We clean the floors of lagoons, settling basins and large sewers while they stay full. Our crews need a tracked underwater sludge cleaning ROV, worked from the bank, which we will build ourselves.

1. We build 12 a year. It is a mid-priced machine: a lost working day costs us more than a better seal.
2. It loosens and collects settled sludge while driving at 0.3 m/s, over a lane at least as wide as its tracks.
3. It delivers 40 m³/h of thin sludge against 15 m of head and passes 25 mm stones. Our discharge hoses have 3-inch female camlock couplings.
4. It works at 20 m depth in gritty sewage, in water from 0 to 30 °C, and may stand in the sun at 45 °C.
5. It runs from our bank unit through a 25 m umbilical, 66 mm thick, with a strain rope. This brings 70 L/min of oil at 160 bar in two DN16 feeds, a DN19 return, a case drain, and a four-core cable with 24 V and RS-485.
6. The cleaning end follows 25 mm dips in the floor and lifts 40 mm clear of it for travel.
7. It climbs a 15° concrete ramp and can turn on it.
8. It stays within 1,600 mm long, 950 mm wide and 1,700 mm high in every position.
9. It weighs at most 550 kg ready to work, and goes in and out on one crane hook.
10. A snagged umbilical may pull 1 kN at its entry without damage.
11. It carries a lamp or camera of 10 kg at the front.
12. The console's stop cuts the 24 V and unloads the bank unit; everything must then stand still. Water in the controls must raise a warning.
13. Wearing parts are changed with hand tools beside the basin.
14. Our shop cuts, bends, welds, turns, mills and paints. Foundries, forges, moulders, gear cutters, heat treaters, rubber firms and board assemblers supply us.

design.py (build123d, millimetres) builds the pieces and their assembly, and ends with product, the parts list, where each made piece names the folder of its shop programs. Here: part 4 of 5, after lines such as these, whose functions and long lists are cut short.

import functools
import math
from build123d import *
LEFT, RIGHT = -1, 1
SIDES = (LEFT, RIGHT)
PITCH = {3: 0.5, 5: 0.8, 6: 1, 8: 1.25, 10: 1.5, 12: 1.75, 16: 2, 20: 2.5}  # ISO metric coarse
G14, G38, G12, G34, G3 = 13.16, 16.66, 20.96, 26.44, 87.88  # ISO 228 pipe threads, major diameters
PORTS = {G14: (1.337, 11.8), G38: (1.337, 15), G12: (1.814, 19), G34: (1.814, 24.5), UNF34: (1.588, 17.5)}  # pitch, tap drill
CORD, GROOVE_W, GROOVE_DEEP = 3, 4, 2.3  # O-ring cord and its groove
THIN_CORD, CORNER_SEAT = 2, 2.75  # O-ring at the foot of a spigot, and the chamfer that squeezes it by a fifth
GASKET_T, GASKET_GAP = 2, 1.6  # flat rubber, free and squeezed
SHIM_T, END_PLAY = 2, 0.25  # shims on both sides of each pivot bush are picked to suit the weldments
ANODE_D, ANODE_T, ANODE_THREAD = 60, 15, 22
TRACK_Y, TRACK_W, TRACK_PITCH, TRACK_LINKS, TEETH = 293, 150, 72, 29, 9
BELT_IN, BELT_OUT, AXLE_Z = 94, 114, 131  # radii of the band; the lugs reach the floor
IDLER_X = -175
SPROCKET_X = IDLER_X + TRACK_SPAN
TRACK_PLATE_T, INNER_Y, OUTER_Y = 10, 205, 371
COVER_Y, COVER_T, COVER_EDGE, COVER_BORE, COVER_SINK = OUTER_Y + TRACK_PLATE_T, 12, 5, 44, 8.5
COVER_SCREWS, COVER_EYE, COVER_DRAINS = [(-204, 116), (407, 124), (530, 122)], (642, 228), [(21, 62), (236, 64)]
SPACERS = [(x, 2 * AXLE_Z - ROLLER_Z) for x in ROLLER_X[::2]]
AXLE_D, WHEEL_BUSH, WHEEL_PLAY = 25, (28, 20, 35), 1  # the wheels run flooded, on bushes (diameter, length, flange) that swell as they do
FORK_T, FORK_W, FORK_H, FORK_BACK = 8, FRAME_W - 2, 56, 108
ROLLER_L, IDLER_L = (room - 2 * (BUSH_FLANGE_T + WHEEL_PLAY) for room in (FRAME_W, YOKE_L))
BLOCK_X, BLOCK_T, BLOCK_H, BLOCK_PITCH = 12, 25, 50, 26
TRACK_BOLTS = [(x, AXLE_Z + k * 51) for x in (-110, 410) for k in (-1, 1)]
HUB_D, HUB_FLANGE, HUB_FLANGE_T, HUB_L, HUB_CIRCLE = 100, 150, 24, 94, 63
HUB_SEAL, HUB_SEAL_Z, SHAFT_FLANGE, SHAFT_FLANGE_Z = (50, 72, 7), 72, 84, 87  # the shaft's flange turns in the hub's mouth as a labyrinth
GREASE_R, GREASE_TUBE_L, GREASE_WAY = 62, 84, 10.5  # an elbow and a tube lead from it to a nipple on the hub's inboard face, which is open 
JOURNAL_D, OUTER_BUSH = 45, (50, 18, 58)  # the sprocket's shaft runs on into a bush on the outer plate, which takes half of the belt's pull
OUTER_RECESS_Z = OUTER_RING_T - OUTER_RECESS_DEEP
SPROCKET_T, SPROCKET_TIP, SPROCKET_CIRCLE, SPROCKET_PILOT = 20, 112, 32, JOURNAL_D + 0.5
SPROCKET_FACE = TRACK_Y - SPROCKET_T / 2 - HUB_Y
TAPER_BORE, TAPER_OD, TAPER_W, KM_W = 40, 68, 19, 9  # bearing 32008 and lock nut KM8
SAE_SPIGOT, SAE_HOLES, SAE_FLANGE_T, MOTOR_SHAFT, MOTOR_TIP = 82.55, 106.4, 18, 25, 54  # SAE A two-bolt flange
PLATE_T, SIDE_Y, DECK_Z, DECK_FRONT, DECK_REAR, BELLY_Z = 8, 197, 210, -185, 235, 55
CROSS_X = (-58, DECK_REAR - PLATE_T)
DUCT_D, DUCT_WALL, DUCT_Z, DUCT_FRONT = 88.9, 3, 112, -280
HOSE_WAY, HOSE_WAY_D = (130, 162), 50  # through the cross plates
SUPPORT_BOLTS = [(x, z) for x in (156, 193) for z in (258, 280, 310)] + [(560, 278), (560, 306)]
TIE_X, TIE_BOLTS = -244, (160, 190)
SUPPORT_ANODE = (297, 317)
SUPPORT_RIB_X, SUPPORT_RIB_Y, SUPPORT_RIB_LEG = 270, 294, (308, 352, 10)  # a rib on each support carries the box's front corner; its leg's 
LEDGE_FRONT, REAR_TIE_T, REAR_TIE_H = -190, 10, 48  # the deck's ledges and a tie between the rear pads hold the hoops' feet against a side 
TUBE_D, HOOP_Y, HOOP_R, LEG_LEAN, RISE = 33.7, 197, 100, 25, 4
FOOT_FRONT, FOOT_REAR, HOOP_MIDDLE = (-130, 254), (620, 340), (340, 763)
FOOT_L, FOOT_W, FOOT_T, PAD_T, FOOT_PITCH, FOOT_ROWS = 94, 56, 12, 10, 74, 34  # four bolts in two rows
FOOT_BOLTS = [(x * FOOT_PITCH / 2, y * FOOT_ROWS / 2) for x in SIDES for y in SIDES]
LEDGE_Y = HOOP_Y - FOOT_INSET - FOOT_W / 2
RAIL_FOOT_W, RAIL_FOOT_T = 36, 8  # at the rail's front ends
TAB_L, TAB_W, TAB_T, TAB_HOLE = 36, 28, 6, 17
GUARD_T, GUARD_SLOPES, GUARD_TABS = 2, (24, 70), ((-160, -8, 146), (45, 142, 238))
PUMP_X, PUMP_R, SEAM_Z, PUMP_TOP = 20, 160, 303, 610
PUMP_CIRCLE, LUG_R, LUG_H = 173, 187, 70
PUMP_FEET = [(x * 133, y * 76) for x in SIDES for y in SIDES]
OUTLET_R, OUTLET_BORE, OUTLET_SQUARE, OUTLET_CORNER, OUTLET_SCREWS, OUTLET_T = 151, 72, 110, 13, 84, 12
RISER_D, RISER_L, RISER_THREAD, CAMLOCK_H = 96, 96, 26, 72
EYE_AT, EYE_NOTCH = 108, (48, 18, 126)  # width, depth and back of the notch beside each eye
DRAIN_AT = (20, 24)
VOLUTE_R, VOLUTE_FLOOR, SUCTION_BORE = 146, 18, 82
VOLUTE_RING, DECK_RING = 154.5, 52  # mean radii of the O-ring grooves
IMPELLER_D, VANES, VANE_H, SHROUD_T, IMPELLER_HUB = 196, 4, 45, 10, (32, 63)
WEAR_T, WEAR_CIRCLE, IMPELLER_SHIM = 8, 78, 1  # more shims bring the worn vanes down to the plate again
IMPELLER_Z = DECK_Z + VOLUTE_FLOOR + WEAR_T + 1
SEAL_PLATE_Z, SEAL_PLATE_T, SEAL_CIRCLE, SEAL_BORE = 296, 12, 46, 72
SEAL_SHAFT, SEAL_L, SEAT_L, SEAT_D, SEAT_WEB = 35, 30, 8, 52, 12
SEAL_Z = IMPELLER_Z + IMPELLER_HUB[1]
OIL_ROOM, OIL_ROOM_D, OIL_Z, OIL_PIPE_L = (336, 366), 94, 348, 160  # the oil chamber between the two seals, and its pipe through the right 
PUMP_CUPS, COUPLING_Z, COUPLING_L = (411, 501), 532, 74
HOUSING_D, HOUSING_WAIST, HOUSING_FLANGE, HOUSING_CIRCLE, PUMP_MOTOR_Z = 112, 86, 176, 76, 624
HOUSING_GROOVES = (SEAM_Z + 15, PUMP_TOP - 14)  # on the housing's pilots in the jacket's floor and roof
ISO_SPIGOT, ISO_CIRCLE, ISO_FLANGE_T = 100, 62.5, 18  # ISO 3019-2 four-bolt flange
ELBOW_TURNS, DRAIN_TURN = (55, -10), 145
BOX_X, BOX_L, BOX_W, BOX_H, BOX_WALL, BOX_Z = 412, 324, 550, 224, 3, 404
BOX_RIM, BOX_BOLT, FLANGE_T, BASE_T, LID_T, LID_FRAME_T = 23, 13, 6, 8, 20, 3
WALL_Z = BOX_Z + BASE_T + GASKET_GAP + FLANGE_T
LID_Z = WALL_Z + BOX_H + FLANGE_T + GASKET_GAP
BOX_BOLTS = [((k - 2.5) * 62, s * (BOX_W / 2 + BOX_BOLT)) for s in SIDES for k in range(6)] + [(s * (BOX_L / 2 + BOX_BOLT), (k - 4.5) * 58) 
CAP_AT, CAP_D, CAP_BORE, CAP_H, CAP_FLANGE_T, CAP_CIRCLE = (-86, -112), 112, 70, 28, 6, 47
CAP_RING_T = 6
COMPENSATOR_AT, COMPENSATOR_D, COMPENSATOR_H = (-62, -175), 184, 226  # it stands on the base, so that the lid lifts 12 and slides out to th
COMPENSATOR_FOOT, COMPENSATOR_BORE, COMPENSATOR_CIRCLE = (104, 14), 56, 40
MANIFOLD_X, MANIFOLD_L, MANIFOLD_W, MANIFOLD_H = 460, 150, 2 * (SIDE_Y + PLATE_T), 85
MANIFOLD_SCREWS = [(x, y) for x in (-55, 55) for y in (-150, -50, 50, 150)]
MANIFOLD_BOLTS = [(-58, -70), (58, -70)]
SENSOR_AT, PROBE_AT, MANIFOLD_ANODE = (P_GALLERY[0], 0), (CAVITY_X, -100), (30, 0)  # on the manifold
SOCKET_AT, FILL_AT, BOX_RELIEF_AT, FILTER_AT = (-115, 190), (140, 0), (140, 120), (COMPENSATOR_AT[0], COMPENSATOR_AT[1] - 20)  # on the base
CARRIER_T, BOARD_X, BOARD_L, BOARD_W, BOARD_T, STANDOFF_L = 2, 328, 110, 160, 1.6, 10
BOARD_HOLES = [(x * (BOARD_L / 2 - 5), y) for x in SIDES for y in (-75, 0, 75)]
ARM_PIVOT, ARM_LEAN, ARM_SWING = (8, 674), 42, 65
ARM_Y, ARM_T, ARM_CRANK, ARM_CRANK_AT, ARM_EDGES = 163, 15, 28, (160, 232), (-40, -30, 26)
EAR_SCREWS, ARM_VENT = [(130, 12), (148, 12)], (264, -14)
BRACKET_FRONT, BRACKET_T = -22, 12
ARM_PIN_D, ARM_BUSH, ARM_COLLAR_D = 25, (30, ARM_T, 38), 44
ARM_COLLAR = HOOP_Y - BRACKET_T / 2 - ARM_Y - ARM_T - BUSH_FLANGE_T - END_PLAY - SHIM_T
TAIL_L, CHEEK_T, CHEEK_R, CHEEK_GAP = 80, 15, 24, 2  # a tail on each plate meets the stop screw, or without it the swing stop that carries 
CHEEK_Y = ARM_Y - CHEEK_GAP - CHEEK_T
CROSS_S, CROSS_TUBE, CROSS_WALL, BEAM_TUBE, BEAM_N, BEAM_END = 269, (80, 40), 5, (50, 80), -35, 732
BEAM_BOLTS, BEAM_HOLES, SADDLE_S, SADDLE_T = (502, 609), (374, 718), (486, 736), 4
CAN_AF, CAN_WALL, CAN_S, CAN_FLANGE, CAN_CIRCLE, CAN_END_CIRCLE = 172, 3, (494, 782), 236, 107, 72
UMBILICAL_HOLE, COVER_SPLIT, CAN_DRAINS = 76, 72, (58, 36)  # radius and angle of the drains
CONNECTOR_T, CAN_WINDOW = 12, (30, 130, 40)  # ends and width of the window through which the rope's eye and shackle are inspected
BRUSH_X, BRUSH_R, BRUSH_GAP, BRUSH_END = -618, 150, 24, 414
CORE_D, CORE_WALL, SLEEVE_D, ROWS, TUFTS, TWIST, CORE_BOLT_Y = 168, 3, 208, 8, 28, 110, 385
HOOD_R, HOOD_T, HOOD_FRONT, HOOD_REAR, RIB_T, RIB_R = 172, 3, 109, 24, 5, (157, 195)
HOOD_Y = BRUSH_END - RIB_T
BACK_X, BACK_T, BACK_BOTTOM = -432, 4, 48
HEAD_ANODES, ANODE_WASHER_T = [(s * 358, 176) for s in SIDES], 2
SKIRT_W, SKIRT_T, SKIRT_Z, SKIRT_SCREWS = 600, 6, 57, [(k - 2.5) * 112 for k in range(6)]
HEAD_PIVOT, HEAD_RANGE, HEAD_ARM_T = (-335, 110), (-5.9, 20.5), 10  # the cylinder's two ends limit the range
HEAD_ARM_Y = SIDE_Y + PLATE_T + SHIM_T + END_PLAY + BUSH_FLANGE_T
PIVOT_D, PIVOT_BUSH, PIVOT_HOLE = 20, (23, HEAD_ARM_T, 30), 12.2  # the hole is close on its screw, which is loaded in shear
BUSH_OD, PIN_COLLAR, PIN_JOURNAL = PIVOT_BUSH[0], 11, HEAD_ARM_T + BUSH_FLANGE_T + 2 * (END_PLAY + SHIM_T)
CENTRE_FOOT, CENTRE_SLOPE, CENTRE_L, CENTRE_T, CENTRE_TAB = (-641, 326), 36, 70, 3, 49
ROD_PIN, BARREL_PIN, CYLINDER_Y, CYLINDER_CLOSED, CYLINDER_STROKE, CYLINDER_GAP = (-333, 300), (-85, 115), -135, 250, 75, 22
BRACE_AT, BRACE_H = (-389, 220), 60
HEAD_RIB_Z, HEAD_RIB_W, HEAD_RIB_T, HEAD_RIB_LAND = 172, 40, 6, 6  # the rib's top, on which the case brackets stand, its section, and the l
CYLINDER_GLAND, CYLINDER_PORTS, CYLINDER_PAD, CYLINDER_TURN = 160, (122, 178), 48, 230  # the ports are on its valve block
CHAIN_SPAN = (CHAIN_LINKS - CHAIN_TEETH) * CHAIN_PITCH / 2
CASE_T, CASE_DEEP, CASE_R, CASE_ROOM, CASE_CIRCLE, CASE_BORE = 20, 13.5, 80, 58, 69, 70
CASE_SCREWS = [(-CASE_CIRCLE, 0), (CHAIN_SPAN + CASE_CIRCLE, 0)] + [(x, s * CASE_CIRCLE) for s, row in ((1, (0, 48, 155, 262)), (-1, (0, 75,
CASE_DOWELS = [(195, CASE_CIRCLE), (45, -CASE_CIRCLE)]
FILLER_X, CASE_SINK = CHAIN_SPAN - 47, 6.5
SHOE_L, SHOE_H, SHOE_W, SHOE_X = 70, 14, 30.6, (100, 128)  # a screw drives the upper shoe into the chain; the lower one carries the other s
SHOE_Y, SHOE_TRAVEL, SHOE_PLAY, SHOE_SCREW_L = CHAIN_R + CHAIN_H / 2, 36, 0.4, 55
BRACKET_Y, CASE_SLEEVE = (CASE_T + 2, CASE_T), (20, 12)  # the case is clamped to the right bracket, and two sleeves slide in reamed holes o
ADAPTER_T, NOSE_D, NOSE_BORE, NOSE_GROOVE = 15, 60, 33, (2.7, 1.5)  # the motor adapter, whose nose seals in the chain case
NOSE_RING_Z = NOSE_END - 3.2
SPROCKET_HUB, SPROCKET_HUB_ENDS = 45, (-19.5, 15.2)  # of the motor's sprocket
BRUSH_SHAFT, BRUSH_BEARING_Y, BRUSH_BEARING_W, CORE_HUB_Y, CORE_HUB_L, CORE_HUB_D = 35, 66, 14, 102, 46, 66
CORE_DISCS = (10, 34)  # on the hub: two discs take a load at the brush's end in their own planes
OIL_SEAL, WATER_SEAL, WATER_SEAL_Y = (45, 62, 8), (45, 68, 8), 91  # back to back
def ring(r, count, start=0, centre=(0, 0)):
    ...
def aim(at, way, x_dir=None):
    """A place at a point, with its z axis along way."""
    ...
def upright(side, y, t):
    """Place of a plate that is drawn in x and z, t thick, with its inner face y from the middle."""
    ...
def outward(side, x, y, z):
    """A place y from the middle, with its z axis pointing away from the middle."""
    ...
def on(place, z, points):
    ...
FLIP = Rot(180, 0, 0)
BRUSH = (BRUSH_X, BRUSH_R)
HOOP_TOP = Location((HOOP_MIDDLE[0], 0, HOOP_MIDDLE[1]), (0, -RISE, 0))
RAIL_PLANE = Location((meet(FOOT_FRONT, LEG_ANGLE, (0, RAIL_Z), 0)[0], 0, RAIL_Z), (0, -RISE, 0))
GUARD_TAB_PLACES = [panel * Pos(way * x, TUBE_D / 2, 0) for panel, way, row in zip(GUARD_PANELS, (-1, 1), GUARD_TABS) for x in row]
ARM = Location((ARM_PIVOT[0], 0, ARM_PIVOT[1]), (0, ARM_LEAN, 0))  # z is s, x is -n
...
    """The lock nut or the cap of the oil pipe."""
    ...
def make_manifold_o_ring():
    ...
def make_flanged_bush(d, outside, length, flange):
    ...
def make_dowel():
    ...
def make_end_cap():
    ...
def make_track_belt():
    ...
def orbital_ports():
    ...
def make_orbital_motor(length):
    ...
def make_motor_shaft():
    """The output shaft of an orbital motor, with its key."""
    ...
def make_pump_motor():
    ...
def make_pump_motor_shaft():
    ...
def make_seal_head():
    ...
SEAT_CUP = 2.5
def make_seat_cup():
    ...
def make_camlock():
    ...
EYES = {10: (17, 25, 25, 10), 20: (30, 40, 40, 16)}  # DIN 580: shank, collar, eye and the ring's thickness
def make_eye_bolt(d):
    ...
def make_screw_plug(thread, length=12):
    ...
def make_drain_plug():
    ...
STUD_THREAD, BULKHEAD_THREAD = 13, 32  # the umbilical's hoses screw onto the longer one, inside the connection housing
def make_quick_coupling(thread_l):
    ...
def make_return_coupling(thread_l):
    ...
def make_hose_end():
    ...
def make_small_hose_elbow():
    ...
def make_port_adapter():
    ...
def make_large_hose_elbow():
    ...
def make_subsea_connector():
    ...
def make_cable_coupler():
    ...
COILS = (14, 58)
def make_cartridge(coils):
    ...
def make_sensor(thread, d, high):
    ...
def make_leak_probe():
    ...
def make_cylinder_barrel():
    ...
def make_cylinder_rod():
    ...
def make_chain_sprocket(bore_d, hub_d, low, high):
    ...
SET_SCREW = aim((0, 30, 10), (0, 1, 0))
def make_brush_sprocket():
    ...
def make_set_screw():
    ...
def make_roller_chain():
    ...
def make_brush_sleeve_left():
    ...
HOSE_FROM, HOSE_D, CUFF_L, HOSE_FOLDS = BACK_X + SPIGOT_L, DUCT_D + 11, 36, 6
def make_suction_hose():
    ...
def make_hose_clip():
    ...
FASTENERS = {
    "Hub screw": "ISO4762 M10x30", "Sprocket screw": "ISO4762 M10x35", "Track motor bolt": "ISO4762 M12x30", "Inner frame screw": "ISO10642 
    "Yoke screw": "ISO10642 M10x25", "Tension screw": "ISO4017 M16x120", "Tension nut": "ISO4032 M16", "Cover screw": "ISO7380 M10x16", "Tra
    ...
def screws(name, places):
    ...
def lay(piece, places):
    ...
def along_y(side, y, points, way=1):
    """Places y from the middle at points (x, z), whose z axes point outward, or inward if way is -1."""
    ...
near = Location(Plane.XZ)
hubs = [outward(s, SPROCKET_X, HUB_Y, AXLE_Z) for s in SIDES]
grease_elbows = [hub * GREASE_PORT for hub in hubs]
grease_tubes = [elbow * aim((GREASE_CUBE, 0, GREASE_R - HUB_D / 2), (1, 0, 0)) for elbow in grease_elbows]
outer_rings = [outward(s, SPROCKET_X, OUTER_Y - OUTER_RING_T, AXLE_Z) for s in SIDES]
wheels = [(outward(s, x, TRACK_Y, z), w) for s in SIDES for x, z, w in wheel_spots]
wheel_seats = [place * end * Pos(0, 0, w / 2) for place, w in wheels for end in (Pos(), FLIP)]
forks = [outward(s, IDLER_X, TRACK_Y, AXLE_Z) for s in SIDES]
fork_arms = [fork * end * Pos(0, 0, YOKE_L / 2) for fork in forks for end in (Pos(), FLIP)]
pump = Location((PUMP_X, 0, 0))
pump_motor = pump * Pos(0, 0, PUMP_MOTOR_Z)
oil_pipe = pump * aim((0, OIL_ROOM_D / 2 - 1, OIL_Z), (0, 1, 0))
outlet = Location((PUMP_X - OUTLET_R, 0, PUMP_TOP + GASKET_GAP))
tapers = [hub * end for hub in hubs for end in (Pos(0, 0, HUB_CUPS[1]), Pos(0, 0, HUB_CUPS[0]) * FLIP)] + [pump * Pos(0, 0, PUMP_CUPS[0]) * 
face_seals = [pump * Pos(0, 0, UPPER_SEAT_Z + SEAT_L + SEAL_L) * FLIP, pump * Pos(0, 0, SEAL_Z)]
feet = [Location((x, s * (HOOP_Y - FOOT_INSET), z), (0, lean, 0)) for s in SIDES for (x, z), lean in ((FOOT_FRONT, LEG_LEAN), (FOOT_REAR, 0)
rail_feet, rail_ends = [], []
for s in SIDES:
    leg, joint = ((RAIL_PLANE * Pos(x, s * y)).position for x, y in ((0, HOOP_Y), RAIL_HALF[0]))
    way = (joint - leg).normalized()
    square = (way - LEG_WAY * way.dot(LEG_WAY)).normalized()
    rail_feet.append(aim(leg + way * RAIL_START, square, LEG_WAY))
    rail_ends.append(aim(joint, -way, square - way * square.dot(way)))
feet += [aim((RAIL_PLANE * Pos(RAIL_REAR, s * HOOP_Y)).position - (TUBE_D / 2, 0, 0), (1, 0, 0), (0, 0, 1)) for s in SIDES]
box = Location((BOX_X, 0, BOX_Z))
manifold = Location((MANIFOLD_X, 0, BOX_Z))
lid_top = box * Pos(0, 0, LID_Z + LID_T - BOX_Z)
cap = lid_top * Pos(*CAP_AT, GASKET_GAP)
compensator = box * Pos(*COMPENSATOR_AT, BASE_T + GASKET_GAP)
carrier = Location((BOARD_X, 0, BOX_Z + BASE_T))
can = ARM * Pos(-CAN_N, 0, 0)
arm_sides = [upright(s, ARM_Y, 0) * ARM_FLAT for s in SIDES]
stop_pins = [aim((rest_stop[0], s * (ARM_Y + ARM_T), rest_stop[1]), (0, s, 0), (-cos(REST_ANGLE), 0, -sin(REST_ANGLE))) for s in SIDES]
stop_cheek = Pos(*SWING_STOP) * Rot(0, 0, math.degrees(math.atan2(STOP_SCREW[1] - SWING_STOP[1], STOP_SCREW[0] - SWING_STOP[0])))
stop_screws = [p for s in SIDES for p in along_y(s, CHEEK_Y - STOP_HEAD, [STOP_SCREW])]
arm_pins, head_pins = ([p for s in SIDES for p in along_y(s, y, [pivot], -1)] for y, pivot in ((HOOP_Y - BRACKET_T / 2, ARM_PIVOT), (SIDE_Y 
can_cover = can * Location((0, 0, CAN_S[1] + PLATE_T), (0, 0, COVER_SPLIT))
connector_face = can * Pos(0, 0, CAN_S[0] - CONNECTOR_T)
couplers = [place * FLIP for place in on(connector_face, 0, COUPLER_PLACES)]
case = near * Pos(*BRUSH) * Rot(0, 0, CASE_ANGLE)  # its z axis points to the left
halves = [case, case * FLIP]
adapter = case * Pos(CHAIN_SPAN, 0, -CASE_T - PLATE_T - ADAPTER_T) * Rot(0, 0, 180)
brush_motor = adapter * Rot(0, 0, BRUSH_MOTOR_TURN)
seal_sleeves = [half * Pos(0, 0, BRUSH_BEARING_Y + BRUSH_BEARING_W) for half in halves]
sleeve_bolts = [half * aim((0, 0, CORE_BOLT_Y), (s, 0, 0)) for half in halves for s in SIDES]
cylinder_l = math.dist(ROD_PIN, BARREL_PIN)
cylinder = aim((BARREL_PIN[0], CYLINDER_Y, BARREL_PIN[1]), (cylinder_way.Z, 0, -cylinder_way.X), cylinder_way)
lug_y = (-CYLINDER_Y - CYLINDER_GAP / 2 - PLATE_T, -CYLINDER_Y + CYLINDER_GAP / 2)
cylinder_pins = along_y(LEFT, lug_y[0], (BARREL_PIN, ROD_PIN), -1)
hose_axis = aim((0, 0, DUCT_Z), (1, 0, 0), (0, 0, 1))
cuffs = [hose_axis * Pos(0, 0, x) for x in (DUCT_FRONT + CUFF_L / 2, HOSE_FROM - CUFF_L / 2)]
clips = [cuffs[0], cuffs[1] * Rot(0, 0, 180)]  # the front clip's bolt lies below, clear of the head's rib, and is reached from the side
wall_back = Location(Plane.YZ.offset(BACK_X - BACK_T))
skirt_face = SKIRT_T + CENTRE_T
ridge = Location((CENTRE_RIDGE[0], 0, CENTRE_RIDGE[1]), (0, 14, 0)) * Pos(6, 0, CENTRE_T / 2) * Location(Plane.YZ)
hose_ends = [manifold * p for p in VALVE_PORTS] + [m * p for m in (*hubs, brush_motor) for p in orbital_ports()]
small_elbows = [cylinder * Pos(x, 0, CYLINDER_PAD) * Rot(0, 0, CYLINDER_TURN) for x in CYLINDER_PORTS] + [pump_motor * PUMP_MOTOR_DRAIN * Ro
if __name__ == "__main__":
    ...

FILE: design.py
    big_elbows = [pump_motor * port * Rot(0, 0, turn) for port, turn in zip(PUMP_MOTOR_PORTS, ELBOW_TURNS)]
    anodes = [manifold * Pos(*MANIFOLD_ANODE, -MANIFOLD_H) * FLIP, *along_y(LEFT, SIDE_Y + PLATE_T, [SUPPORT_ANODE], -1), *on(wall_back, BACK_T, HEAD_ANODES)]
    anode_screws = [anodes[0] * Pos(0, 0, ANODE_T)] + [p * Pos(0, 0, -t) * FLIP for p, t in zip(anodes[1:], [PLATE_T] + 2 * [BACK_T + ANODE_WASHER_T])]
    brush_sleeve = make_brush_sleeve_left()

    assembly = Compound(children=[
        *lay(make_chassis_side_plate(), [upright(s, SIDE_Y, PLATE_T) for s in SIDES]),  # Chassis side plate
        *lay(make_cross_plate(), [Location(Plane.YZ.offset(x)) for x in CROSS_X]),  # Cross plate
        *lay(make_grommet(HOSE_WAY_D), [Location(Plane.YZ.offset(x)) * Pos(*HOSE_WAY) for x in CROSS_X]),  # Grommet
        Location((0, 0, DECK_Z - PLATE_T)) * make_deck(),  # Deck-1
        aim((DUCT_FRONT, 0, DUCT_Z), (1, 0, 0), (0, 0, -1)) * make_suction_duct(),  # Suction duct-1
        aim((PUMP_X, 0, DECK_Z - PLATE_T), (0, 0, -1), (1, 0, 0)) * make_suction_bend(),  # Suction bend-1
        *lay(make_cylinder_lug(), [upright(LEFT, y, PLATE_T) * Pos(*BARREL_PIN) for y in lug_y]),  # Cylinder lug
        *lay(make_foot_pad(), [f * Pos(0, 0, -FOOT_T - PAD_T) for f in feet]),  # Foot pad
        *lay(make_foot_web(), [upright(s, LEDGE_Y, PLATE_T) for s in SIDES]),  # Foot web
        Location(Plane.YZ.offset(FOOT_REAR[0] - REAR_TIE_T / 2)) * make_rear_tie(),  # Rear tie-1
        upright(LEFT, SIDE_Y - PLATE_T, PLATE_T) * Pos(TIE_X, 0) * make_tie_down_bar(),  # Tie-down bar-1
        *screws("Tie-down bolt", along_y(LEFT, SIDE_Y - PLATE_T, [(TIE_X, z) for z in TIE_BOLTS], -1)),  # Tie-down bolt
        *lay(make_box_support(), [upright(s, SIDE_Y + PLATE_T, PLATE_T) for s in SIDES]),  # Box support
        *lay(make_support_rib(), [aim((SUPPORT_RIB_X, 0, 0), (s, 0, 0), (0, s, 0)) for s in SIDES]),  # Support rib
        *screws("Support bolt", [p for s in SIDES for p in along_y(s, SIDE_Y + 2 * PLATE_T, SUPPORT_BOLTS)]),  # Support bolt
        *lay(make_anode(), anodes),  # Anode
        *screws("Anode screw", anode_screws),  # Anode screw
        *lay(annulus(8.4, 24, -ANODE_WASHER_T, 0), anode_screws[2:]),  # Anode washer
        *screws("Anode nut", [p * Pos(0, 0, ANODE_T) for p in anodes[1:]]),  # Anode nut

        *lay(make_track_inner_plate(), [upright(LEFT, INNER_Y, 0), upright(RIGHT, INNER_Y, 0) * Pos(0, 2 * AXLE_Z) * FLIP]),  # Track inner plate
        upright(LEFT, OUTER_Y, 0) * make_track_outer_plate_left(),  # Track outer plate left-1
        upright(RIGHT, OUTER_Y, 0) * make_track_outer_plate_right(),  # Track outer plate right-1
        upright(LEFT, COVER_Y, 0) * make_track_cover_left(),  # Track cover left-1
        upright(RIGHT, COVER_Y, 0) * make_track_cover_right(),  # Track cover right-1
        *lay(make_track_belt(), [upright(s, TRACK_Y, 0) * Pos(SPROCKET_X, AXLE_Z) for s in SIDES]),  # Track belt
        *lay(make_track_hub(), hubs),  # Track hub
        *lay(make_sprocket_shaft(), hubs),  # Sprocket shaft
        *lay(make_track_sprocket(), [hub * Location((0, 0, SPROCKET_FACE), (0, 0, turn)) for hub, turn in zip(hubs, (180, 0))]),  # Track sprocket
        *lay(make_taper_cup(), tapers),  # Taper roller bearing cup
        *lay(make_taper_cone(), tapers),  # Taper roller bearing cone
        *lay(make_bearing_nut(), [p * Pos(0, 0, TAPER_W) for p in tapers[1::2]]),  # Bearing lock nut
        *lay(make_lip_seal(*HUB_SEAL), [hub * Pos(0, 0, HUB_SEAL_Z + HUB_SEAL[2]) * FLIP for hub in hubs]),  # Hub seal
        *lay(make_grease_elbow(), grease_elbows),  # Grease elbow
        *lay(make_grease_tube(), grease_tubes),  # Grease tube
        *lay(make_grease_nipple(), [p * Pos(0, 0, GREASE_TUBE_L) for p in grease_tubes]),  # Grease nipple
        *lay(make_outer_bearing_ring(), outer_rings),  # Outer bearing ring
        *lay(make_flanged_bush(JOURNAL_D, *OUTER_BUSH), [p * Pos(0, 0, OUTER_RECESS_Z) for p in outer_rings]),  # Outer bush
        *screws("Outer ring screw", [p for s in SIDES for p in along_y(s, COVER_Y, OUTER_RING_SCREWS)]),  # Outer ring screw
        *lay(make_end_cap(), [hub * Pos(0, 0, SHAFT_END - 1) for hub in hubs]),  # Shaft end cap
        *corner_rings(SAE_SPIGOT, [m * FLIP for m in (*hubs, brush_motor)]),  # Orbital motor O-ring
        *lay(make_orbital_motor(151), hubs),  # Track motor
        *lay(make_motor_shaft(), hubs),  # Track motor shaft
        *screws("Hub screw", [p for hub in hubs for p in on(hub, HUB_FLANGE_T + TRACK_PLATE_T, ring(HUB_CIRCLE, 6))]),  # Hub screw
        *screws("Sprocket screw", [p for hub in hubs for p in on(hub, SPROCKET_FACE + SPROCKET_T, ring(SPROCKET_CIRCLE, 6))]),  # Sprocket screw
        *screws("Track motor bolt", [hub * p for hub in hubs for p in under(-SAE_FLANGE_T, ring(SAE_HOLES / 2, 2, 90))]),  # Track motor bolt
        *lay(make_idler(), [p for p, w in wheels if w == IDLER_L]),  # Idler
        *lay(make_idler_axle(), [p for p, w in wheels if w == IDLER_L]),  # Idler axle
        *lay(make_road_roller(), [p for p, w in wheels if w == ROLLER_L]),  # Road roller
        *lay(make_roller_axle(), [p for p, w in wheels if w == ROLLER_L]),  # Roller axle
        *lay(make_flanged_bush(AXLE_D, *WHEEL_BUSH), wheel_seats),  # Wheel bush
        *lay(make_idler_fork_arm(), fork_arms),  # Idler fork arm
        *lay(make_idler_yoke(), [fork * Pos(YOKE_X, 0) for fork in forks]),  # Idler yoke
        *screws("Yoke screw", [p for arm in fork_arms for p in on(arm, FORK_T, YOKE_SCREWS)]),  # Yoke screw
        *screws("Tension screw", [fork * aim((FORK_BACK, 0, 0), (-1, 0, 0)) for fork in forks]),  # Tension screw
        *screws("Tension nut", [fork * aim((BLOCK_X - IDLER_X + k * BLOCK_T / 2, 0, 0), (k, 0, 0)) for fork in forks for k in SIDES]),  # Tension nut
        *lay(make_tension_block(), [outward(s, BLOCK_X, TRACK_Y, AXLE_Z) for s in SIDES]),  # Tension block
        *lay(make_frame_spacer(), [p for s in SIDES for p in along_y(s, TRACK_Y, SPACERS)]),  # Frame spacer
        *screws("Inner frame screw", [p for s in SIDES for p in along_y(s, INNER_Y, FRAME_SCREWS, -1)]),  # Inner frame screw
        *screws("Outer frame screw", [p for s in SIDES for p in along_y(s, COVER_Y, FRAME_SCREWS)]),  # Outer frame screw
        *lay(annulus(10.5, 30, 0, 2.5), [p for s in SIDES for p in along_y(s, COVER_Y + COVER_T - COVER_SINK, COVER_SCREWS)]),  # Cover washer
        *screws("Cover screw", [p for s in SIDES for p in along_y(s, COVER_Y + COVER_T - COVER_SINK + 2.5, COVER_SCREWS)]),  # Cover screw
        *screws("Track bolt washer", [p for s in SIDES for p in along_y(s, SIDE_Y, TRACK_BOLTS, -1)]),  # Track bolt washer
        *screws("Track bolt", [p for s in SIDES for p in along_y(s, SIDE_Y - WASHER[10][2], TRACK_BOLTS, -1)]),  # Track bolt

        pump * Pos(0, 0, DECK_Z) * make_pump_volute(),  # Pump volute-1
        pump * Pos(0, 0, DECK_Z + VOLUTE_FLOOR) * make_wear_plate(),  # Wear plate-1
        *screws("Wear plate screw", on(pump, DECK_Z + VOLUTE_FLOOR + WEAR_T, ring(WEAR_CIRCLE, 4, 45))),  # Wear plate screw
        pump * Pos(0, 0, DECK_Z + GROOVE_DEEP / 2) * make_o_ring(DECK_RING),  # Suction O-ring-1
        pump * Pos(0, 0, SEAM_Z - GROOVE_DEEP / 2) * make_o_ring(VOLUTE_RING),  # Volute O-ring-1
        pump * Pos(0, 0, SEAM_Z) * make_pump_jacket(),  # Pump jacket-1
        *lay(make_o_ring((HOUSING_D - GROOVE_DEEP) / 2), [pump * Pos(0, 0, z + GROOVE_W / 2) for z in HOUSING_GROOVES]),  # Jacket O-ring
        pump * make_pump_bearing_housing(),  # Pump bearing housing-1
        oil_pipe * annulus(8, G14, 0, OIL_PIPE_L),  # Oil pipe-1
        pump * aim((0, LUG_R, OIL_Z), (0, 1, 0)) * make_oil_nut(OIL_NUT_H, OIL_NUT_H),  # Oil pipe nut-1
        oil_pipe * Pos(0, 0, OIL_PIPE_L - 10) * make_oil_nut(14, 10),  # Oil pipe cap-1
        pump * make_pump_shaft(),  # Pump shaft-1
        *lay(make_key(MOTOR_SHAFT, KEY_L), [pump * Pos(0, 0, z) for z in PUMP_KEYS]),  # Pump key
        pump * Pos(0, 0, COUPLING_Z) * make_pump_coupling(),  # Pump coupling-1
        pump * Pos(0, 0, SEAL_PLATE_Z) * make_seal_plate(),  # Seal plate-1
        *lay(make_o_ring((SEAL_BORE - GROOVE_DEEP) / 2), [pump * Pos(0, 0, SEAL_PLATE_Z + z + GROOVE_W / 2) for z in SEAL_GROOVES]),  # Seal plate O-ring
        *screws("Seal plate screw", [pump * p for p in under(SEAL_PLATE_Z, ring(SEAL_CIRCLE, 4))]),  # Seal plate screw
        *lay(make_seal_head(), face_seals),  # Mechanical seal head
        *lay(annulus(37, SEAT_D - 2 * SEAT_CUP, SEAL_L, SEAL_L + SEAT_L - 1.5), face_seals),  # Mechanical seal seat
        *lay(make_seat_cup(), face_seals),  # Mechanical seal cup
        pump * annulus(MOTOR_SHAFT, SEAL_SHAFT, SEAL_Z, SEAL_Z + IMPELLER_SHIM),  # Impeller shim-1
        pump * Pos(0, 0, IMPELLER_Z) * make_impeller(),  # Impeller-1
        pump * Pos(0, 0, IMPELLER_Z + IMPELLER_HUB[0]) * FLIP * annulus(11, 36, 0, 4),  # Impeller washer-1
        *screws("Impeller screw", [pump * Pos(0, 0, IMPELLER_Z + IMPELLER_HUB[0] - 4) * FLIP]),  # Impeller screw
        *screws("Bearing housing screw", on(pump, PUMP_MOTOR_Z, ring(HOUSING_CIRCLE, 4))),  # Bearing housing screw
        *corner_rings(ISO_SPIGOT, [pump_motor]),  # Pump motor O-ring
        pump_motor * make_pump_motor(),  # Pump motor-1
        pump_motor * FLIP * make_pump_motor_shaft(),  # Pump motor shaft-1
        *screws("Pump motor screw", on(pump_motor, ISO_FLANGE_T, ring(ISO_CIRCLE, 4, 45))),  # Pump motor screw
        *lay(make_eye_bolt(10), on(pump, PUMP_TOP, ring(EYE_AT, 2, 90))),  # Eye bolt
        pump * aim((-LUG_R, DRAIN_AT[0], SEAM_Z + DRAIN_AT[1]), (-1, 0, 0)) * make_drain_plug(),  # Drain plug-1
        *screws("Casing screw", [pump * p for p in under(DECK_Z + POCKET_TOP, ring(PUMP_CIRCLE, 4))]),  # Casing screw
        *screws("Pump bolt", [pump * p for p in under(DECK_Z - PLATE_T, PUMP_FEET)]),  # Pump bolt
        outlet * Pos(0, 0, -(GASKET_T + GASKET_GAP) / 2) * make_outlet_gasket(),  # Outlet gasket-1
        outlet * make_outlet_flange(),  # Outlet flange-1
        outlet * Pos(0, 0, OUTLET_T) * make_outlet_riser(),  # Outlet riser-1
        outlet * Pos(0, 0, OUTLET_T) * make_data_plate(),  # Data plate-1
        *screws("Outlet bolt", [outlet * Pos(x, y, OUTLET_T + DATA_T * (x < 0)) for x, y in OUTLET_HOLES]),  # Outlet bolt
        outlet * Pos(0, 0, OUTLET_T + RISER_L) * make_camlock(),  # Camlock-1

        manifold * make_manifold(),  # Manifold-1
        manifold * Pos(0, 0, -GROOVE_DEEP / 2) * make_manifold_o_ring(),  # Manifold O-ring-1
        *lay(make_screw_plug(G12), [manifold * p for p in END_PLUGS + RETURN_PLUGS]),  # Gallery plug
        *lay(make_screw_plug(G14), [manifold * p for p in (*REAR_PLUGS, *TOP_PLUGS, RELIEF_PLUG)] + [case * Pos(FILLER_X, 0, CASE_T)]),  # Screw plug
        *lay(make_cartridge(COILS), [manifold * p for p in CAVITIES[:4]]),  # Proportional valve
        manifold * CAVITIES[4] * make_cartridge(()),  # Relief valve-1
        manifold * Pos(*SENSOR_AT) * make_sensor(G14, 19, 55),  # Pressure sensor-1
        carrier * Pos(*CARRIER_PROBE, CARRIER_T) * make_leak_probe(),  # Leak probe-1
        *screws("Probe nut", [carrier * Pos(*CARRIER_PROBE) * FLIP]),  # Probe nut
        *screws("Manifold bolt", [manifold * p for s in SIDES for p in along_y(s, MANIFOLD_W / 2 + PLATE_T, MANIFOLD_BOLTS)]),  # Manifold bolt
        box * make_box_base(),  # Box base-1
        box * Pos(*BOX_RELIEF_AT) * FLIP * make_port_fitting(19, 18, 28),  # Box relief valve-1
        box * Pos(*FILL_AT) * FLIP * make_port_fitting(19, 14, 36),  # Fill coupling-1
        carrier * make_board_carrier(),  # Board carrier-1
        *lay(annulus(3, 4.2, 0, STANDOFF_L), on(carrier, 0, BOARD_HOLES)),  # Board standoff
        carrier * Pos(0, 0, STANDOFF_L) * make_valve_driver_board(),  # Valve driver board-1
        *screws("Board screw", on(carrier, STANDOFF_L + BOARD_T, BOARD_HOLES)),  # Board screw
        *screws("Base screw", [manifold * Pos(*p, BASE_T + CARRIER_T * (p in CARRIER_SCREWS)) for p in MANIFOLD_SCREWS]),  # Base screw
        *lay(make_box_gasket(), [Location((BOX_X, 0, z - (GASKET_T + GASKET_GAP) / 2)) for z in (WALL_Z - FLANGE_T, LID_Z)]),  # Box gasket
        *lay(make_box_flange(), [Location((BOX_X, 0, z)) for z in (WALL_Z - FLANGE_T, WALL_Z + BOX_H)]),  # Box flange
        *lay(make_box_wall(), [Location((BOX_X, 0, WALL_Z), (0, 0, turn)) for turn in (0, 180)]),  # Box wall
        *screws("Lower flange screw", on(box, WALL_Z - BOX_Z, BOX_BOLTS)),  # Lower flange screw
        Location((BOX_X, 0, LID_Z)) * make_box_lid(),  # Box lid-1
        lid_top * make_lid_frame(),  # Lid frame-1
        *screws("Lid screw", on(lid_top, LID_FRAME_T, BOX_BOLTS)),  # Lid screw
        *screws("Lid nut", [box * p for p in under(WALL_Z + BOX_H - BOX_Z, BOX_BOLTS)]),  # Lid nut
        cap * Pos(0, 0, -(GASKET_T + GASKET_GAP) / 2) * make_cap_gasket(),  # Cap gasket-1
        cap * make_bleed_cap(),  # Bleed cap-1
        lid_top * Pos(*CAP_AT, -LID_T - CAP_RING_T) * make_cap_ring(),  # Cap ring-1
        *lay(annulus(6.4, 11, 0, 1), on(cap, CAP_FLANGE_T, ring(CAP_CIRCLE, 6))),  # Bonded seal
        *screws("Cap screw", on(cap, CAP_FLANGE_T + 1, ring(CAP_CIRCLE, 6))),  # Cap screw
        cap * Pos(0, 0, CAP_H) * make_screw_plug(G14, CAP_ROOF),  # Bleed plug-1
        compensator * Pos(0, 0, -(GASKET_T + GASKET_GAP) / 2) * make_compensator_gasket(),  # Compensator gasket-1
        compensator * make_compensator(),  # Compensator-1
        box * Pos(*FILTER_AT) * FLIP * make_port_fitting(17, 14, 10),  # Compensator filter-1
        *screws("Compensator screw", [box * p for p in under(0, ring(COMPENSATOR_CIRCLE, 4, 45, COMPENSATOR_AT))]),  # Compensator screw

        *lay(make_hoop(), [upright(s, HOOP_Y, 0) for s in SIDES]),  # Hoop
        *lay(make_foot_plate(), [f * Pos(0, 0, -FOOT_T) for f in feet]),  # Foot plate
        *screws("Foot bolt", [p for f in feet for p in on(f, 0, FOOT_BOLTS)]),  # Foot bolt
        *lay(make_rail_pad(), [f * Pos(0, 0, -RAIL_FOOT_T - PAD_T) for f in rail_feet]),  # Rail pad
        *lay(make_rail_plate(), [f * Pos(0, 0, -RAIL_FOOT_T) for f in rail_feet]),  # Rail plate
        *screws("Rail bolt", [p for f in rail_feet for p in on(f, 0, ring(FOOT_PITCH / 2, 2))]),  # Rail bolt
        RAIL_PLANE * make_guard_rail(),  # Guard rail-1
        *lay(make_rail_end(), rail_ends),  # Rail end
        upright(LEFT, HOOP_Y - BRACKET_T / 2, 0) * make_arm_bracket_left(),  # Arm bracket left-1
        upright(RIGHT, HOOP_Y - BRACKET_T / 2, 0) * make_arm_bracket_right(),  # Arm bracket right-1
        *lay(make_swing_stop(), [p for s in SIDES for p in along_y(s, HOOP_Y - TUBE_D / 2, [SWING_STOP], -1)]),  # Swing stop
        *lay(make_stop_cheek(), [upright(s, CHEEK_Y, CHEEK_T) * stop_cheek for s in SIDES]),  # Stop cheek
        *lay(make_stop_screw(), stop_screws),  # Stop screw
        *lay(make_lifting_lug(), [upright(s, HOOP_Y - PLATE_T / 2, PLATE_T) for s in SIDES]),  # Lifting lug

        *lay(make_tab(), [HOOP_TOP * p * Pos(0, 0, -TAB_T / 2) for p in GUARD_TAB_PLACES]
             + [CENTRE_FACE * Pos(CENTRE_TAB, y, -CENTRE_T / 2 - TAB_T) * Rot(0, 0, turn) * Pos(0, -TAB_HOLE) for (_, y), turn in zip(CENTRE_SCREWS[::2], (0, 180))]),  # Tab
        HOOP_TOP * make_box_guard(),  # Box guard-1
        *screws("Guard screw", [HOOP_TOP * p * Pos(0, TAB_HOLE, TAB_T / 2 + GUARD_T) for p in GUARD_TAB_PLACES]),  # Guard screw

        arm_sides[0] * make_arm_plate_left(),  # Arm plate left-1
        arm_sides[1] * make_arm_plate_right(),  # Arm plate right-1
        ARM * Location(((BEAM_TUBE[0] - CROSS_TUBE[0]) / 2 - BEAM_N, -CROSS_L / 2, CROSS_S), (-90, 0, 0)) * make_arm_cross_tube(),  # Arm cross tube-1
        ARM * Pos(-BEAM_N, 0, BEAM_START) * make_arm_beam(),  # Arm beam-1
        *lay(make_beam_sleeve(), [ARM * outward(RIGHT, -BEAM_N, -BEAM_TUBE[1] / 2, s) for s in BEAM_BOLTS]),  # Beam sleeve
        *lay(make_stop_pin(), stop_pins),  # Stop pin
        *screws("Ear screw", on(arm_sides[0], ARM_T, EAR_SCREWS)),  # Ear screw
        *lay(make_flanged_bush(ARM_PIN_D, *ARM_BUSH), [p for s in SIDES for p in along_y(s, ARM_Y + ARM_T, [ARM_PIVOT])]),  # Arm bush
        *lay(annulus(ARM_PIN_D, 35, 0, SHIM_T), [pin * Pos(0, 0, z) for z in (ARM_COLLAR, ARM_PIN_L - SHIM_T) for pin in arm_pins]),  # Arm shim
        *lay(make_arm_pin(), arm_pins),  # Arm pin
        *lay(annulus(13, 37, ARM_PIN_L, ARM_PIN_L + 3), arm_pins),  # Arm pin washer
        *screws("Arm pin nut", [pin * Pos(0, 0, ARM_PIN_L + 3) for pin in arm_pins]),  # Arm pin nut
        *screws("Arm pin screw", [pin * Pos(0, 0, -BRACKET_T) * FLIP for pin in arm_pins]),  # Arm pin screw
        *lay(make_flanged_bush(PIVOT_D, *PIVOT_BUSH), [p for s in SIDES for p in along_y(s, HEAD_ARM_Y, [HEAD_PIVOT], -1)]),  # Pivot bush
        *lay(annulus(PIVOT_D, 28, 0, SHIM_T), [pin * Pos(0, 0, z) for z in (PIN_COLLAR, PIN_L - SHIM_T) for pin in head_pins]),  # Pivot shim
        *lay(make_pivot_pin(), head_pins),  # Pivot pin
        *screws("Pivot screw", [pin * Pos(0, 0, PIN_L + PLATE_T) for pin in head_pins]),  # Pivot screw
        ARM * Pos(-BEAM_N, 0, SADDLE_S[0]) * make_housing_saddle(),  # Housing saddle-1
        *screws("Saddle bolt", [ARM * outward(RIGHT, -BEAM_N, SADDLE_HALF + SADDLE_T / 2, s) for s in BEAM_BOLTS]),  # Saddle bolt
        *screws("Saddle nut", [ARM * outward(LEFT, -BEAM_N, SADDLE_HALF + SADDLE_T / 2, s) for s in BEAM_BOLTS]),  # Saddle nut
        can * Location((0, 0, CAN_S[0]), (0, 0, 180)) * make_housing_shell(),  # Housing shell-1
        can * Pos(0, 0, CAN_S[0]) * make_housing_window_shell(),  # Housing window shell-1
        can * Pos(0, 0, CAN_S[0]) * make_housing_end_ring(),  # Housing end ring-1
        connector_face * make_connector_plate(),  # Connector plate-1
        *screws("Connector plate screw", [connector_face * p for p in under(0, ring(CAN_END_CIRCLE, 8, 22.5))]),  # Connector plate screw
        connector_face * Location((0, 0, CONNECTOR_T), (0, 0, 90)) * make_eye_bolt(20),  # Rope eye-1
        *screws("Rope eye nut", [connector_face * FLIP]),  # Rope eye nut
        can * Pos(0, 0, CAN_S[1]) * make_housing_flange(),  # Housing flange-1
        *lay(make_housing_cover(), [can_cover * Rot(0, 0, turn) for turn in (0, 180)]),  # Housing cover
        can_cover * make_grommet(UMBILICAL_HOLE),  # Umbilical grommet-1
        *screws("Housing flange bolt", on(can, CAN_S[1] + 2 * PLATE_T, ring(CAN_CIRCLE, 10, 18))),  # Housing flange bolt
        *screws("Housing flange nut", [can * p for p in under(CAN_S[1], ring(CAN_CIRCLE, 10, 18))]),  # Housing flange nut
        *lay(make_quick_coupling(BULKHEAD_THREAD), couplers[1:4]),  # Bulkhead coupling
        couplers[4] * make_return_coupling(BULKHEAD_THREAD),  # Return bulkhead coupling-1
        *lay(make_quick_coupling(STUD_THREAD), [manifold * p for p in SUPPLY_PORTS[1:]]),  # Quick coupling
        manifold * SUPPLY_PORTS[0] * make_return_coupling(STUD_THREAD),  # Return coupling-1
        couplers[0] * make_cable_coupler(),  # Cable coupler-1
        box * Pos(*SOCKET_AT) * FLIP * make_subsea_connector(),  # Subsea connector-1
        *lay(make_hose_end(), hose_ends),  # Hose end
        *lay(make_small_hose_elbow(), small_elbows),  # Small hose elbow
        *lay(make_port_adapter(), big_elbows),  # Port adapter
        *lay(make_large_hose_elbow(), big_elbows),  # Large hose elbow

        near * Pos(*BRUSH) * make_hood(),  # Hood-1
        make_head_back_plate(),  # Head back plate-1
        *lay(make_hood_end_rib(), [upright(s, HOOD_Y, RIB_T) * Pos(*BRUSH) for s in SIDES]),  # Hood end rib
        *lay(make_head_cheek(), [upright(s, HOOD_Y, RIB_T) * Pos(*BRUSH) for s in SIDES]),  # Head cheek
        *lay(make_head_arm(), [upright(s, HEAD_ARM_Y, HEAD_ARM_T) for s in SIDES]),  # Head arm
        *lay(make_head_lug(), [upright(LEFT, y, PLATE_T) for y in lug_y]),  # Head lug
        Location(Plane.YZ.offset(BRACE_AT[0] - PLATE_T / 2)) * Pos(-HEAD_ARM_Y, BRACE_AT[1]) * make_head_brace(),  # Head brace-1
        Location((BACK_X, HEAD_ARM_Y, HEAD_RIB_Z - HEAD_RIB_T)) * make_head_rib(),  # Head rib-1
        upright(LEFT, BRACKET_Y[0], PLATE_T) * make_case_bracket_left(),  # Case bracket left-1
        upright(RIGHT, BRACKET_Y[1], PLATE_T) * make_case_bracket_right(),  # Case bracket right-1
        CENTRE_FACE * Pos(0, 0, -CENTRE_T / 2 - TAB_T) * make_bracket_bridge(),  # Bracket bridge-1
        hose_axis * Pos(0, 0, BACK_X) * make_suction_spigot(),  # Suction spigot-1
        make_hood_centre_plate(),  # Hood centre plate-1
        *screws("Centre plate screw", on(CENTRE_FACE, CENTRE_T / 2, CENTRE_SCREWS)),  # Centre plate screw
        ridge * make_accessory_bracket(),  # Accessory bracket-1
        *screws("Accessory bolt", [ridge * p for p in under(0, LAMP_BOLTS)]),  # Accessory bolt
        wall_back * Pos(0, 0, -SKIRT_T) * make_floor_skirt(),  # Floor skirt-1
        wall_back * Pos(0, 0, -skirt_face) * make_skirt_strip(),  # Skirt strip-1
        *screws("Skirt screw", [wall_back * p for p in under(-skirt_face, [(y, SKIRT_Z) for y in SKIRT_SCREWS])]),  # Skirt screw
        *screws("Skirt nut", on(wall_back, BACK_T, [(y, SKIRT_Z) for y in SKIRT_SCREWS])),  # Skirt nut
        case * make_chain_case_left(),  # Chain case left-1
        case * make_chain_case_right(),  # Chain case right-1
        *lay(make_dowel(), on(case, -12, CASE_DOWELS)),  # Case dowel
        *screws("Case screw", on(case, CASE_T - CASE_SINK, CASE_SCREWS)),  # Case screw
        case * make_brush_shaft(),  # Brush shaft-1
        case * make_key(40, CHAIN_KEY_L),  # Sprocket key-1
        case * make_brush_sprocket(),  # Brush sprocket-1
        case * SET_SCREW * make_set_screw(),  # Set screw-1
        case * Pos(CHAIN_SPAN, 0) * Rot(0, 0, 180) * make_chain_sprocket(MOTOR_SHAFT, SPROCKET_HUB, *SPROCKET_HUB_ENDS),  # Motor sprocket-1
        *lay(make_sprocket_guide_ring(), [case * Pos(CHAIN_SPAN, 0, RING_SEATS[1]) * FLIP, adapter * Pos(0, 0, NOSE_SEAT)]),  # Sprocket guide ring
        case * make_roller_chain(),  # Roller chain-1
        *lay(make_chain_shoe(), [half * Pos(x, SHOE_Y) for half, x in zip(halves, SHOE_X)]),  # Chain shoe
        *screws("Shoe screw", [case * TENSIONER * Pos(0, 0, SHOE_Y + SHOE_H + SHOE_SCREW_L - CASE_R)]),  # Shoe screw
        case * TENSIONER * make_fastener("ISO4032 M8"),  # Sealing nut-1
        *corner_rings(CASE_BORE, [half * Pos(0, 0, CASE_T) for half in halves]),  # Brush housing O-ring
        *lay(make_brush_bearing_housing(), [half * Pos(0, 0, CASE_T) for half in halves]),  # Brush bearing housing
        *screws("Brush housing screw", [p for half in halves for p in on(half, CASE_T + 12, HOUSING_SCREWS)]),  # Brush housing screw
        *lay(make_ball_bearing_ring(True), [half * Pos(0, 0, BRUSH_BEARING_Y) for half in halves]),  # Brush bearing inner ring
        *lay(make_ball_bearing_ring(False), [half * Pos(0, 0, BRUSH_BEARING_Y) for half in halves]),  # Brush bearing outer ring
        *lay(make_lip_seal(*OIL_SEAL), [half * Pos(0, 0, WATER_SEAL_Y - 1 - OIL_SEAL[2]) for half in halves]),  # Brush oil seal
        *lay(make_lip_seal(*WATER_SEAL), [half * Pos(0, 0, WATER_SEAL_Y + WATER_SEAL[2]) * FLIP for half in halves]),  # Brush water seal
        *corner_rings(BRUSH_SHAFT, [p * FLIP for p in seal_sleeves]),  # Sleeve O-ring
        *lay(make_seal_sleeve(), seal_sleeves),  # Seal sleeve
        *lay(make_key(BRUSH_SHAFT, BRUSH_KEY_L), [half * Pos(0, 0, BRUSH_KEY_Y) for half in halves]),  # Brush key
        adapter * make_motor_adapter(),  # Motor adapter-1
        adapter * Pos(0, 0, NOSE_RING_Z) * make_o_ring((NOSE_D - NOSE_GROOVE[1]) / 2, THIN_CORD),  # Adapter O-ring-1
        brush_motor * make_orbital_motor(134),  # Brush motor-1
        adapter * make_motor_shaft(),  # Brush motor shaft-1
        *screws("Brush motor bolt", [brush_motor * p for p in under(-SAE_FLANGE_T, ring(SAE_HOLES / 2, 2, 90))]),  # Brush motor bolt
        *screws("Case bolt", [adapter * p for p in under(0, ADAPTER_BOLTS)]),  # Case bolt
        *lay(make_case_sleeve(), on(case, CASE_T, CASE_BOLTS)),  # Case sleeve
        *screws("Case nut", on(case, CASE_T + CASE_SLEEVE[1], CASE_BOLTS)),  # Case nut
        *lay(make_core_hub(), [half * Pos(0, 0, CORE_HUB_Y) for half in halves]),  # Core hub
        *lay(make_core_disc(), [half * Pos(0, 0, CORE_HUB_Y + z) for half in halves for z in CORE_DISCS]),  # Core disc
        *lay(make_brush_core(), [half * Pos(0, 0, BRUSH_GAP) for half in halves]),  # Brush core
        *lay(annulus(11, 45, 0, 4), [half * Pos(0, 0, CORE_HUB_Y + CORE_HUB_L) for half in halves]),  # Core washer
        *screws("Core screw", [half * Pos(0, 0, CORE_HUB_Y + CORE_HUB_L + 4) for half in halves]),  # Core screw
        case * Pos(0, 0, BRUSH_GAP) * brush_sleeve,  # Brush sleeve left-1
        case * Pos(0, 0, -BRUSH_GAP) * mirrored(brush_sleeve),  # Brush sleeve right-1
        *screws("Sleeve bolt", [p * Pos(0, 0, SLEEVE_D / 2 - 2) for p in sleeve_bolts]),  # Sleeve bolt
        *screws("Sleeve nut", [p * Pos(0, 0, math.sqrt((CORE_D / 2 - CORE_WALL) ** 2 - 7 ** 2)) * FLIP for p in sleeve_bolts]),  # Sleeve nut
        cylinder * make_cylinder_barrel(),  # Lift cylinder barrel-1
        cylinder * Pos(cylinder_l - CYLINDER_CLOSED, 0, 0) * make_cylinder_rod(),  # Lift cylinder rod-1
        *lay(make_cylinder_pin(), cylinder_pins),  # Cylinder pin
        *lay(annulus(8.4, 24, 0, 2), [p * Pos(0, 0, -CYLINDER_PIN_L) * FLIP for p in cylinder_pins]),  # Keeper washer
        *screws("Keeper screw", [p * Pos(0, 0, -CYLINDER_PIN_L - 2) * FLIP for p in cylinder_pins]),  # Keeper screw
        hose_axis * Pos(0, 0, HOSE_FROM) * make_suction_hose(),  # Suction hose-1
        *lay(annulus(DUCT_D, HOSE_D, -CUFF_L / 2, CUFF_L / 2), cuffs),  # Suction hose cuff
        *lay(make_hose_clip(), clips),  # Hose clip
    ])
    # ------------------------------------------------------------ pieces

    def made(material, finish, *names):
        return {name: {"folder": name.lower().replace(" ", "_").replace("-", "_"), "material": material, "finish": finish} for name in names}

    def bought(what, material, finish, grams=None, threads=()):
        return {"bought": what, "material": material, "finish": finish, **({"grams": grams} if grams else {}), **({"threads": list(threads)} if threads else {})}

    def thread(male, d, length, place=Pos(), pitch=None):
        """A thread that runs from the place along its -z."""
        ends = [[round(v, 3) for v in (place * Pos(0, 0, z)).position] for z in (0, -length)]
        return {"male": male, "d": d, "pitch": pitch or PITCH.get(d) or PORTS[d][0], "from": ends[0], "to": ends[1]}

    def nos(name, *numbers):
        return [f"{name}-{k}" for k in numbers]

    def lot(name, count, index=0):
        """The index-th run of count copies."""
        return nos(name, *range(index * count + 1, (index + 1) * count + 1))

    STAINLESS, RUBBER = ("stainless steel 316", "stainless steel"), ("rubber NBR", "black rubber")
    RACES = ("stainless steel 440C", "stainless steel")  # the bearings sit in and on stainless steel, and outlast water that gets past a seal
    PAINTED, CHROMED = ("cast iron", "black paint"), ("stainless steel 316", "chrome")
    track_motor, brush_drive = (f"orbital hydraulic motor {size} cm3, SAE A flange, 25 mm shaft, G3/8 ports, check valves and a shaft seal for 75 bar, cross-line relief at {bar} bar" for size, bar in ((200, 140), (100, 110)))
    track_motor += ", corrosion-resistant version with stainless shaft and key"  # like the sprocket shaft that it enters
    pump_drive = "bent-axis hydraulic piston motor 23 cm3, ISO 3019-2 flange 100, 25 mm shaft, 350 bar"
    lift_cylinder = f"hydraulic cylinder 32/20 x {CYLINDER_STROKE}, eye ends for 16 mm pins, 180 bar, with a valve block on its rod side: 0.8 L/min flow regulator, burst valve, port relief at 120 bar"
    taper, face_seal = "stainless taper roller bearing 32008, 40 x 68 x 19", "mechanical seal 35 mm, silicon carbide, NBR bellows"
    motor_threads = [thread(False, G38, 14, p) for p in orbital_ports()]
    LOCKED = ("Impeller screw", "Core screw", "Sprocket screw", "Pump bolt", "Arm pin screw", "Pivot screw", "Cover screw", "Keeper screw", "Track bolt", "Support bolt", "Yoke screw", "Tension screw",
              "Wear plate screw", "Seal plate screw", "Hub screw", "Track motor bolt", "Inner frame screw", "Outer frame screw", "Brush housing screw", "Brush motor bolt", "Case nut", "Manifold bolt", "Foot bolt", "Rail bolt",
              "Outer ring screw", "Rope eye nut")
    pieces = {
        **made(*STAINLESS, "Chassis side plate", "Cross plate", "Deck", "Suction duct", "Suction bend", "Cylinder lug", "Foot pad", "Foot web", "Rear tie", "Tie-down bar", "Box support", "Support rib",
               "Track inner plate", "Track outer plate left", "Track outer plate right", "Track cover left", "Track cover right", "Track hub", "Outer bearing ring", "Track sprocket",
               "Idler axle", "Roller axle", "Idler fork arm", "Idler yoke", "Tension block", "Frame spacer", "Pump shaft", "Pump coupling", "Seal plate", "Data plate",
               "Box base", "Board carrier", "Box flange", "Box wall", "Lid frame", "Cap ring", "Hoop", "Foot plate", "Guard rail", "Rail end", "Rail pad", "Rail plate", "Lifting lug", "Tab", "Box guard",
               "Arm bracket left", "Arm bracket right", "Stop cheek", "Stop screw", "Housing window shell",
               "Arm plate left", "Arm plate right", "Arm cross tube", "Arm beam", "Beam sleeve", "Stop pin", "Swing stop", "Arm pin", "Pivot pin", "Housing saddle", "Housing shell", "Housing end ring", "Connector plate", "Housing flange", "Housing cover",
               "Hood", "Head back plate", "Hood end rib", "Head cheek", "Head arm", "Head lug", "Head brace", "Head rib", "Suction spigot", "Hood centre plate", "Accessory bracket", "Skirt strip",
               "Case bracket left", "Case bracket right", "Bracket bridge", "Case sleeve", "Motor adapter", "Brush shaft", "Brush bearing housing", "Core hub", "Core disc", "Brush core", "Cylinder pin"),
        **made("stainless steel 420", "stainless steel", "Sprocket shaft", "Seal sleeve"),
        **made("stainless steel 316", "dark grey paint", "Outlet flange", "Outlet riser"),
        **made("cast iron", "dark grey paint", "Pump volute", "Pump jacket", "Pump bearing housing"),
        **made("alloy steel 42CrMo4", "dark grey paint", "Impeller"),
        **made("wear steel 450 HB", "dark grey paint", "Wear plate"),
        **made("acetal (POM)", "black plastic", "Idler", "Road roller", "Chain shoe", "Sprocket guide ring"),
        **made("aluminium 6061-T6", "anodised aluminium", "Manifold", "Chain case left", "Chain case right"),
        **made("aluminium 6061-T6", "red paint", "Bleed cap"),
        **made("acrylic", "clear", "Box lid"),
        **made(*RUBBER, "Box gasket", "Cap gasket", "Compensator gasket", "Outlet gasket", "Floor skirt"),
        **made("FR4", "green plastic", "Valve driver board"),
        **{name: {"bought": size + ", thread lock" * (name in LOCKED), "material": STAINLESS[0], "finish": STAINLESS[1]} for name, size in FASTENERS.items()},
        "Track belt": bought("rubber track 150 x 72 x 29", "rubber NR", "black rubber"),
        "Track motor": bought(track_motor, *PAINTED, 7000, motor_threads),
        "Track motor shaft": bought(track_motor, "stainless steel 420", "stainless steel", 900),
        "Brush motor": bought(brush_drive, *PAINTED, 6100, motor_threads),
        "Brush motor shaft": bought(brush_drive, "steel", "steel", 900),
        "Pump motor": bought(pump_drive, "cast iron", "dark grey paint", 9000, [thread(False, G12, 16, p) for p in PUMP_MOTOR_PORTS] + [thread(False, G14, 13, PUMP_MOTOR_DRAIN)]),
        "Pump motor shaft": bought(pump_drive, "steel", "steel", 520),
        "Lift cylinder barrel": bought(lift_cylinder, "steel", "black paint", 2200, [thread(False, G14, 12, Pos(x, 0, CYLINDER_PAD)) for x in CYLINDER_PORTS]),
        "Lift cylinder rod": bought(lift_cylinder, "steel, hard chromed", "chrome", 718),
        "Taper roller bearing cup": bought(taper, *RACES, 89),
        "Taper roller bearing cone": bought(taper, *RACES, 181),
        "Bearing lock nut": bought("self-locking bearing nut KM8, M40 x 1.5", *STAINLESS, 85, [thread(False, TAPER_BORE, KM_W, FLIP, 1.5)]),
        "Brush bearing inner ring": bought("stainless ball bearing 6007 C3, 35 x 62 x 14", *RACES, 60),
        "Brush bearing outer ring": bought("stainless ball bearing 6007 C3, 35 x 62 x 14", *RACES, 95),
        "Hub seal": bought("rotary pressure seal 50 x 72 x 7, 5 bar, NBR, stainless spring", *RUBBER),
        "Brush water seal": bought("rotary pressure seal 45 x 68 x 8, 5 bar, NBR, stainless spring", *RUBBER),
        "Brush oil seal": bought("rotary shaft seal 45 x 62 x 8, type AS, NBR", *RUBBER),
        "Shaft end cap": bought("sealing end cap 35 x 8, NBR", *RUBBER),
        "Mechanical seal head": bought(face_seal, *STAINLESS, 110),
        "Mechanical seal seat": bought(face_seal, "silicon carbide", "dark grey", 14),
        "Mechanical seal cup": bought(face_seal, *RUBBER, 4),
        "Suction O-ring": bought("O-ring 101 x 3, NBR", *RUBBER),
        "Volute O-ring": bought("O-ring 306 x 3, NBR", *RUBBER),
        "Jacket O-ring": bought("O-ring 106 x 3, NBR", *RUBBER),
        "Pump motor O-ring": bought("O-ring 100 x 2, NBR", *RUBBER),
        "Orbital motor O-ring": bought("O-ring 82 x 2, NBR", *RUBBER),
        "Brush housing O-ring": bought("O-ring 70 x 2, NBR", *RUBBER),
        "Adapter O-ring": bought("O-ring 56 x 2, NBR", *RUBBER),
        "Sleeve O-ring": bought("O-ring 34 x 2, NBR", *RUBBER),
        "Seal plate O-ring": bought("O-ring 66 x 3, NBR", *RUBBER),
        "Manifold O-ring": bought("O-ring 320 x 3, NBR", *RUBBER),
        "Compensator": bought("spring-loaded rolling-diaphragm compensator 2.7 L, 0.1 to 0.2 bar, filled to 1.7 L, with level sensor 5 V, 0.5 to 4.5 V", "acetal (POM)", "black plastic", 3200,
                              [thread(False, 6, 16, p) for p in under(0, ring(COMPENSATOR_CIRCLE, 4, 45))]),
        "Bonded seal": bought("bonded seal washer M6, 11 x 1, with NBR lip", *STAINLESS),
        "Compensator filter": bought("sintered filter plug G1/4", *STAINLESS, threads=[thread(True, G14, 8)]),
        "Box relief valve": bought("relief valve G1/4 with seal, opens outward at 0.35 bar", *STAINLESS, threads=[thread(True, G14, 8)]),
        "Fill coupling": bought("self-sealing quick coupling nipple G1/4 with seal", *STAINLESS, threads=[thread(True, G14, 8)]),
        "Grease nipple": bought("grease nipple DIN71412 A M6", *STAINLESS, threads=[thread(True, 6, 5.5)]),
        "Grease elbow": bought("grease elbow M6, taper stud and socket", *STAINLESS, threads=[thread(True, 6, 5.5), thread(False, 6, 7, aim((GREASE_CUBE, 0, GREASE_R - HUB_D / 2), (1, 0, 0)))]),
        "Grease tube": bought(f"grease nipple extension M6 x {GREASE_TUBE_L}", *STAINLESS, threads=[thread(True, 6, 5.5), thread(False, 6, 7, Pos(0, 0, GREASE_TUBE_L))]),
        "Oil pipe": bought(f"pipe nipple G1/4 x {OIL_PIPE_L}, with thread sealant", *STAINLESS, threads=[thread(True, G14, 12, FLIP), thread(True, G14, 24, Pos(0, 0, OIL_PIPE_L))]),
        "Oil pipe nut": bought("sealing lock nut G1/4", *STAINLESS, threads=[thread(False, G14, OIL_NUT_H, FLIP)]),
        "Oil pipe cap": bought("pipe cap G1/4 with seal", *STAINLESS, threads=[thread(False, G14, 10, FLIP)]),
        "Sealing nut": bought("sealing lock nut M8", *STAINLESS, threads=[thread(False, 8, NUT_H[8], FLIP)]),
        "Anode": bought(f"zinc disc anode {ANODE_D} x {ANODE_T}", "zinc", "zinc"),
        "Umbilical grommet": bought("split rubber grommet for a 76 mm hole, 76 x 66, 8 mm panel", "rubber CR", "black rubber"),
        "Grommet": bought("rubber grommet for a 50 mm hole, 50 x 40, 8 mm panel", "rubber CR", "black rubber"),
        "Wheel bush": bought("flanged polymer bush for use under water, 25 x 28 x 21.5, flange 35", "acetal (POM)", "black plastic"),
        "Outer bush": bought("flanged polymer bush for use under water, 45 x 50 x 19.5, flange 58", "acetal (POM)", "black plastic"),
        "Arm bush": bought("flanged bronze bush with graphite plugs, 25 x 30 x 16.5, flange 38", "phosphor bronze", "bronze"),
        "Arm shim": bought("shim ring DIN988 25 x 35 x 2", *STAINLESS),
        "Pivot shim": bought("shim ring DIN988 20 x 28 x 2", *STAINLESS),
        "Impeller shim": bought("shim ring DIN988 25 x 35 x 1", *STAINLESS),
        "Arm pin washer": bought("large washer ISO7093 M12, 37 x 3", *STAINLESS),
        "Pump key": bought(f"parallel key DIN6885 A 8 x 7 x {KEY_L}", *STAINLESS),
        "Sprocket key": bought(f"parallel key DIN6885 A 12 x 8 x {CHAIN_KEY_L}", *STAINLESS),
        "Brush key": bought(f"parallel key DIN6885 A 10 x 8 x {BRUSH_KEY_L}", *STAINLESS),
        "Cover washer": bought("large washer ISO7093 M10, 30 x 2.5", *STAINLESS),
        **dict.fromkeys(("Keeper washer", "Anode washer"), bought("large washer ISO7093 M8, 24 x 2", *STAINLESS)),
        "Impeller washer": bought("shaft end washer 11 x 36 x 4", *STAINLESS),
        "Core washer": bought("shaft end washer 11 x 45 x 4", *STAINLESS),
        "Pivot bush": bought("flanged polymer bush 20 x 23 x 11.5, flange 30", "acetal (POM)", "black plastic"),
        "Case dowel": {"bought": "ISO2338 5x24"},
        "Board standoff": {"bought": "STANDOFF M3x10", "material": STAINLESS[0], "finish": STAINLESS[1]},
        "Eye bolt": bought("eye bolt DIN580 M10, 230 kg", STAINLESS[0], "dark grey paint", threads=[thread(True, 10, 17)]),
        "Rope eye": bought("eye bolt DIN580 M20, 1200 kg", *STAINLESS, threads=[thread(True, 20, EYES[20][0])]),
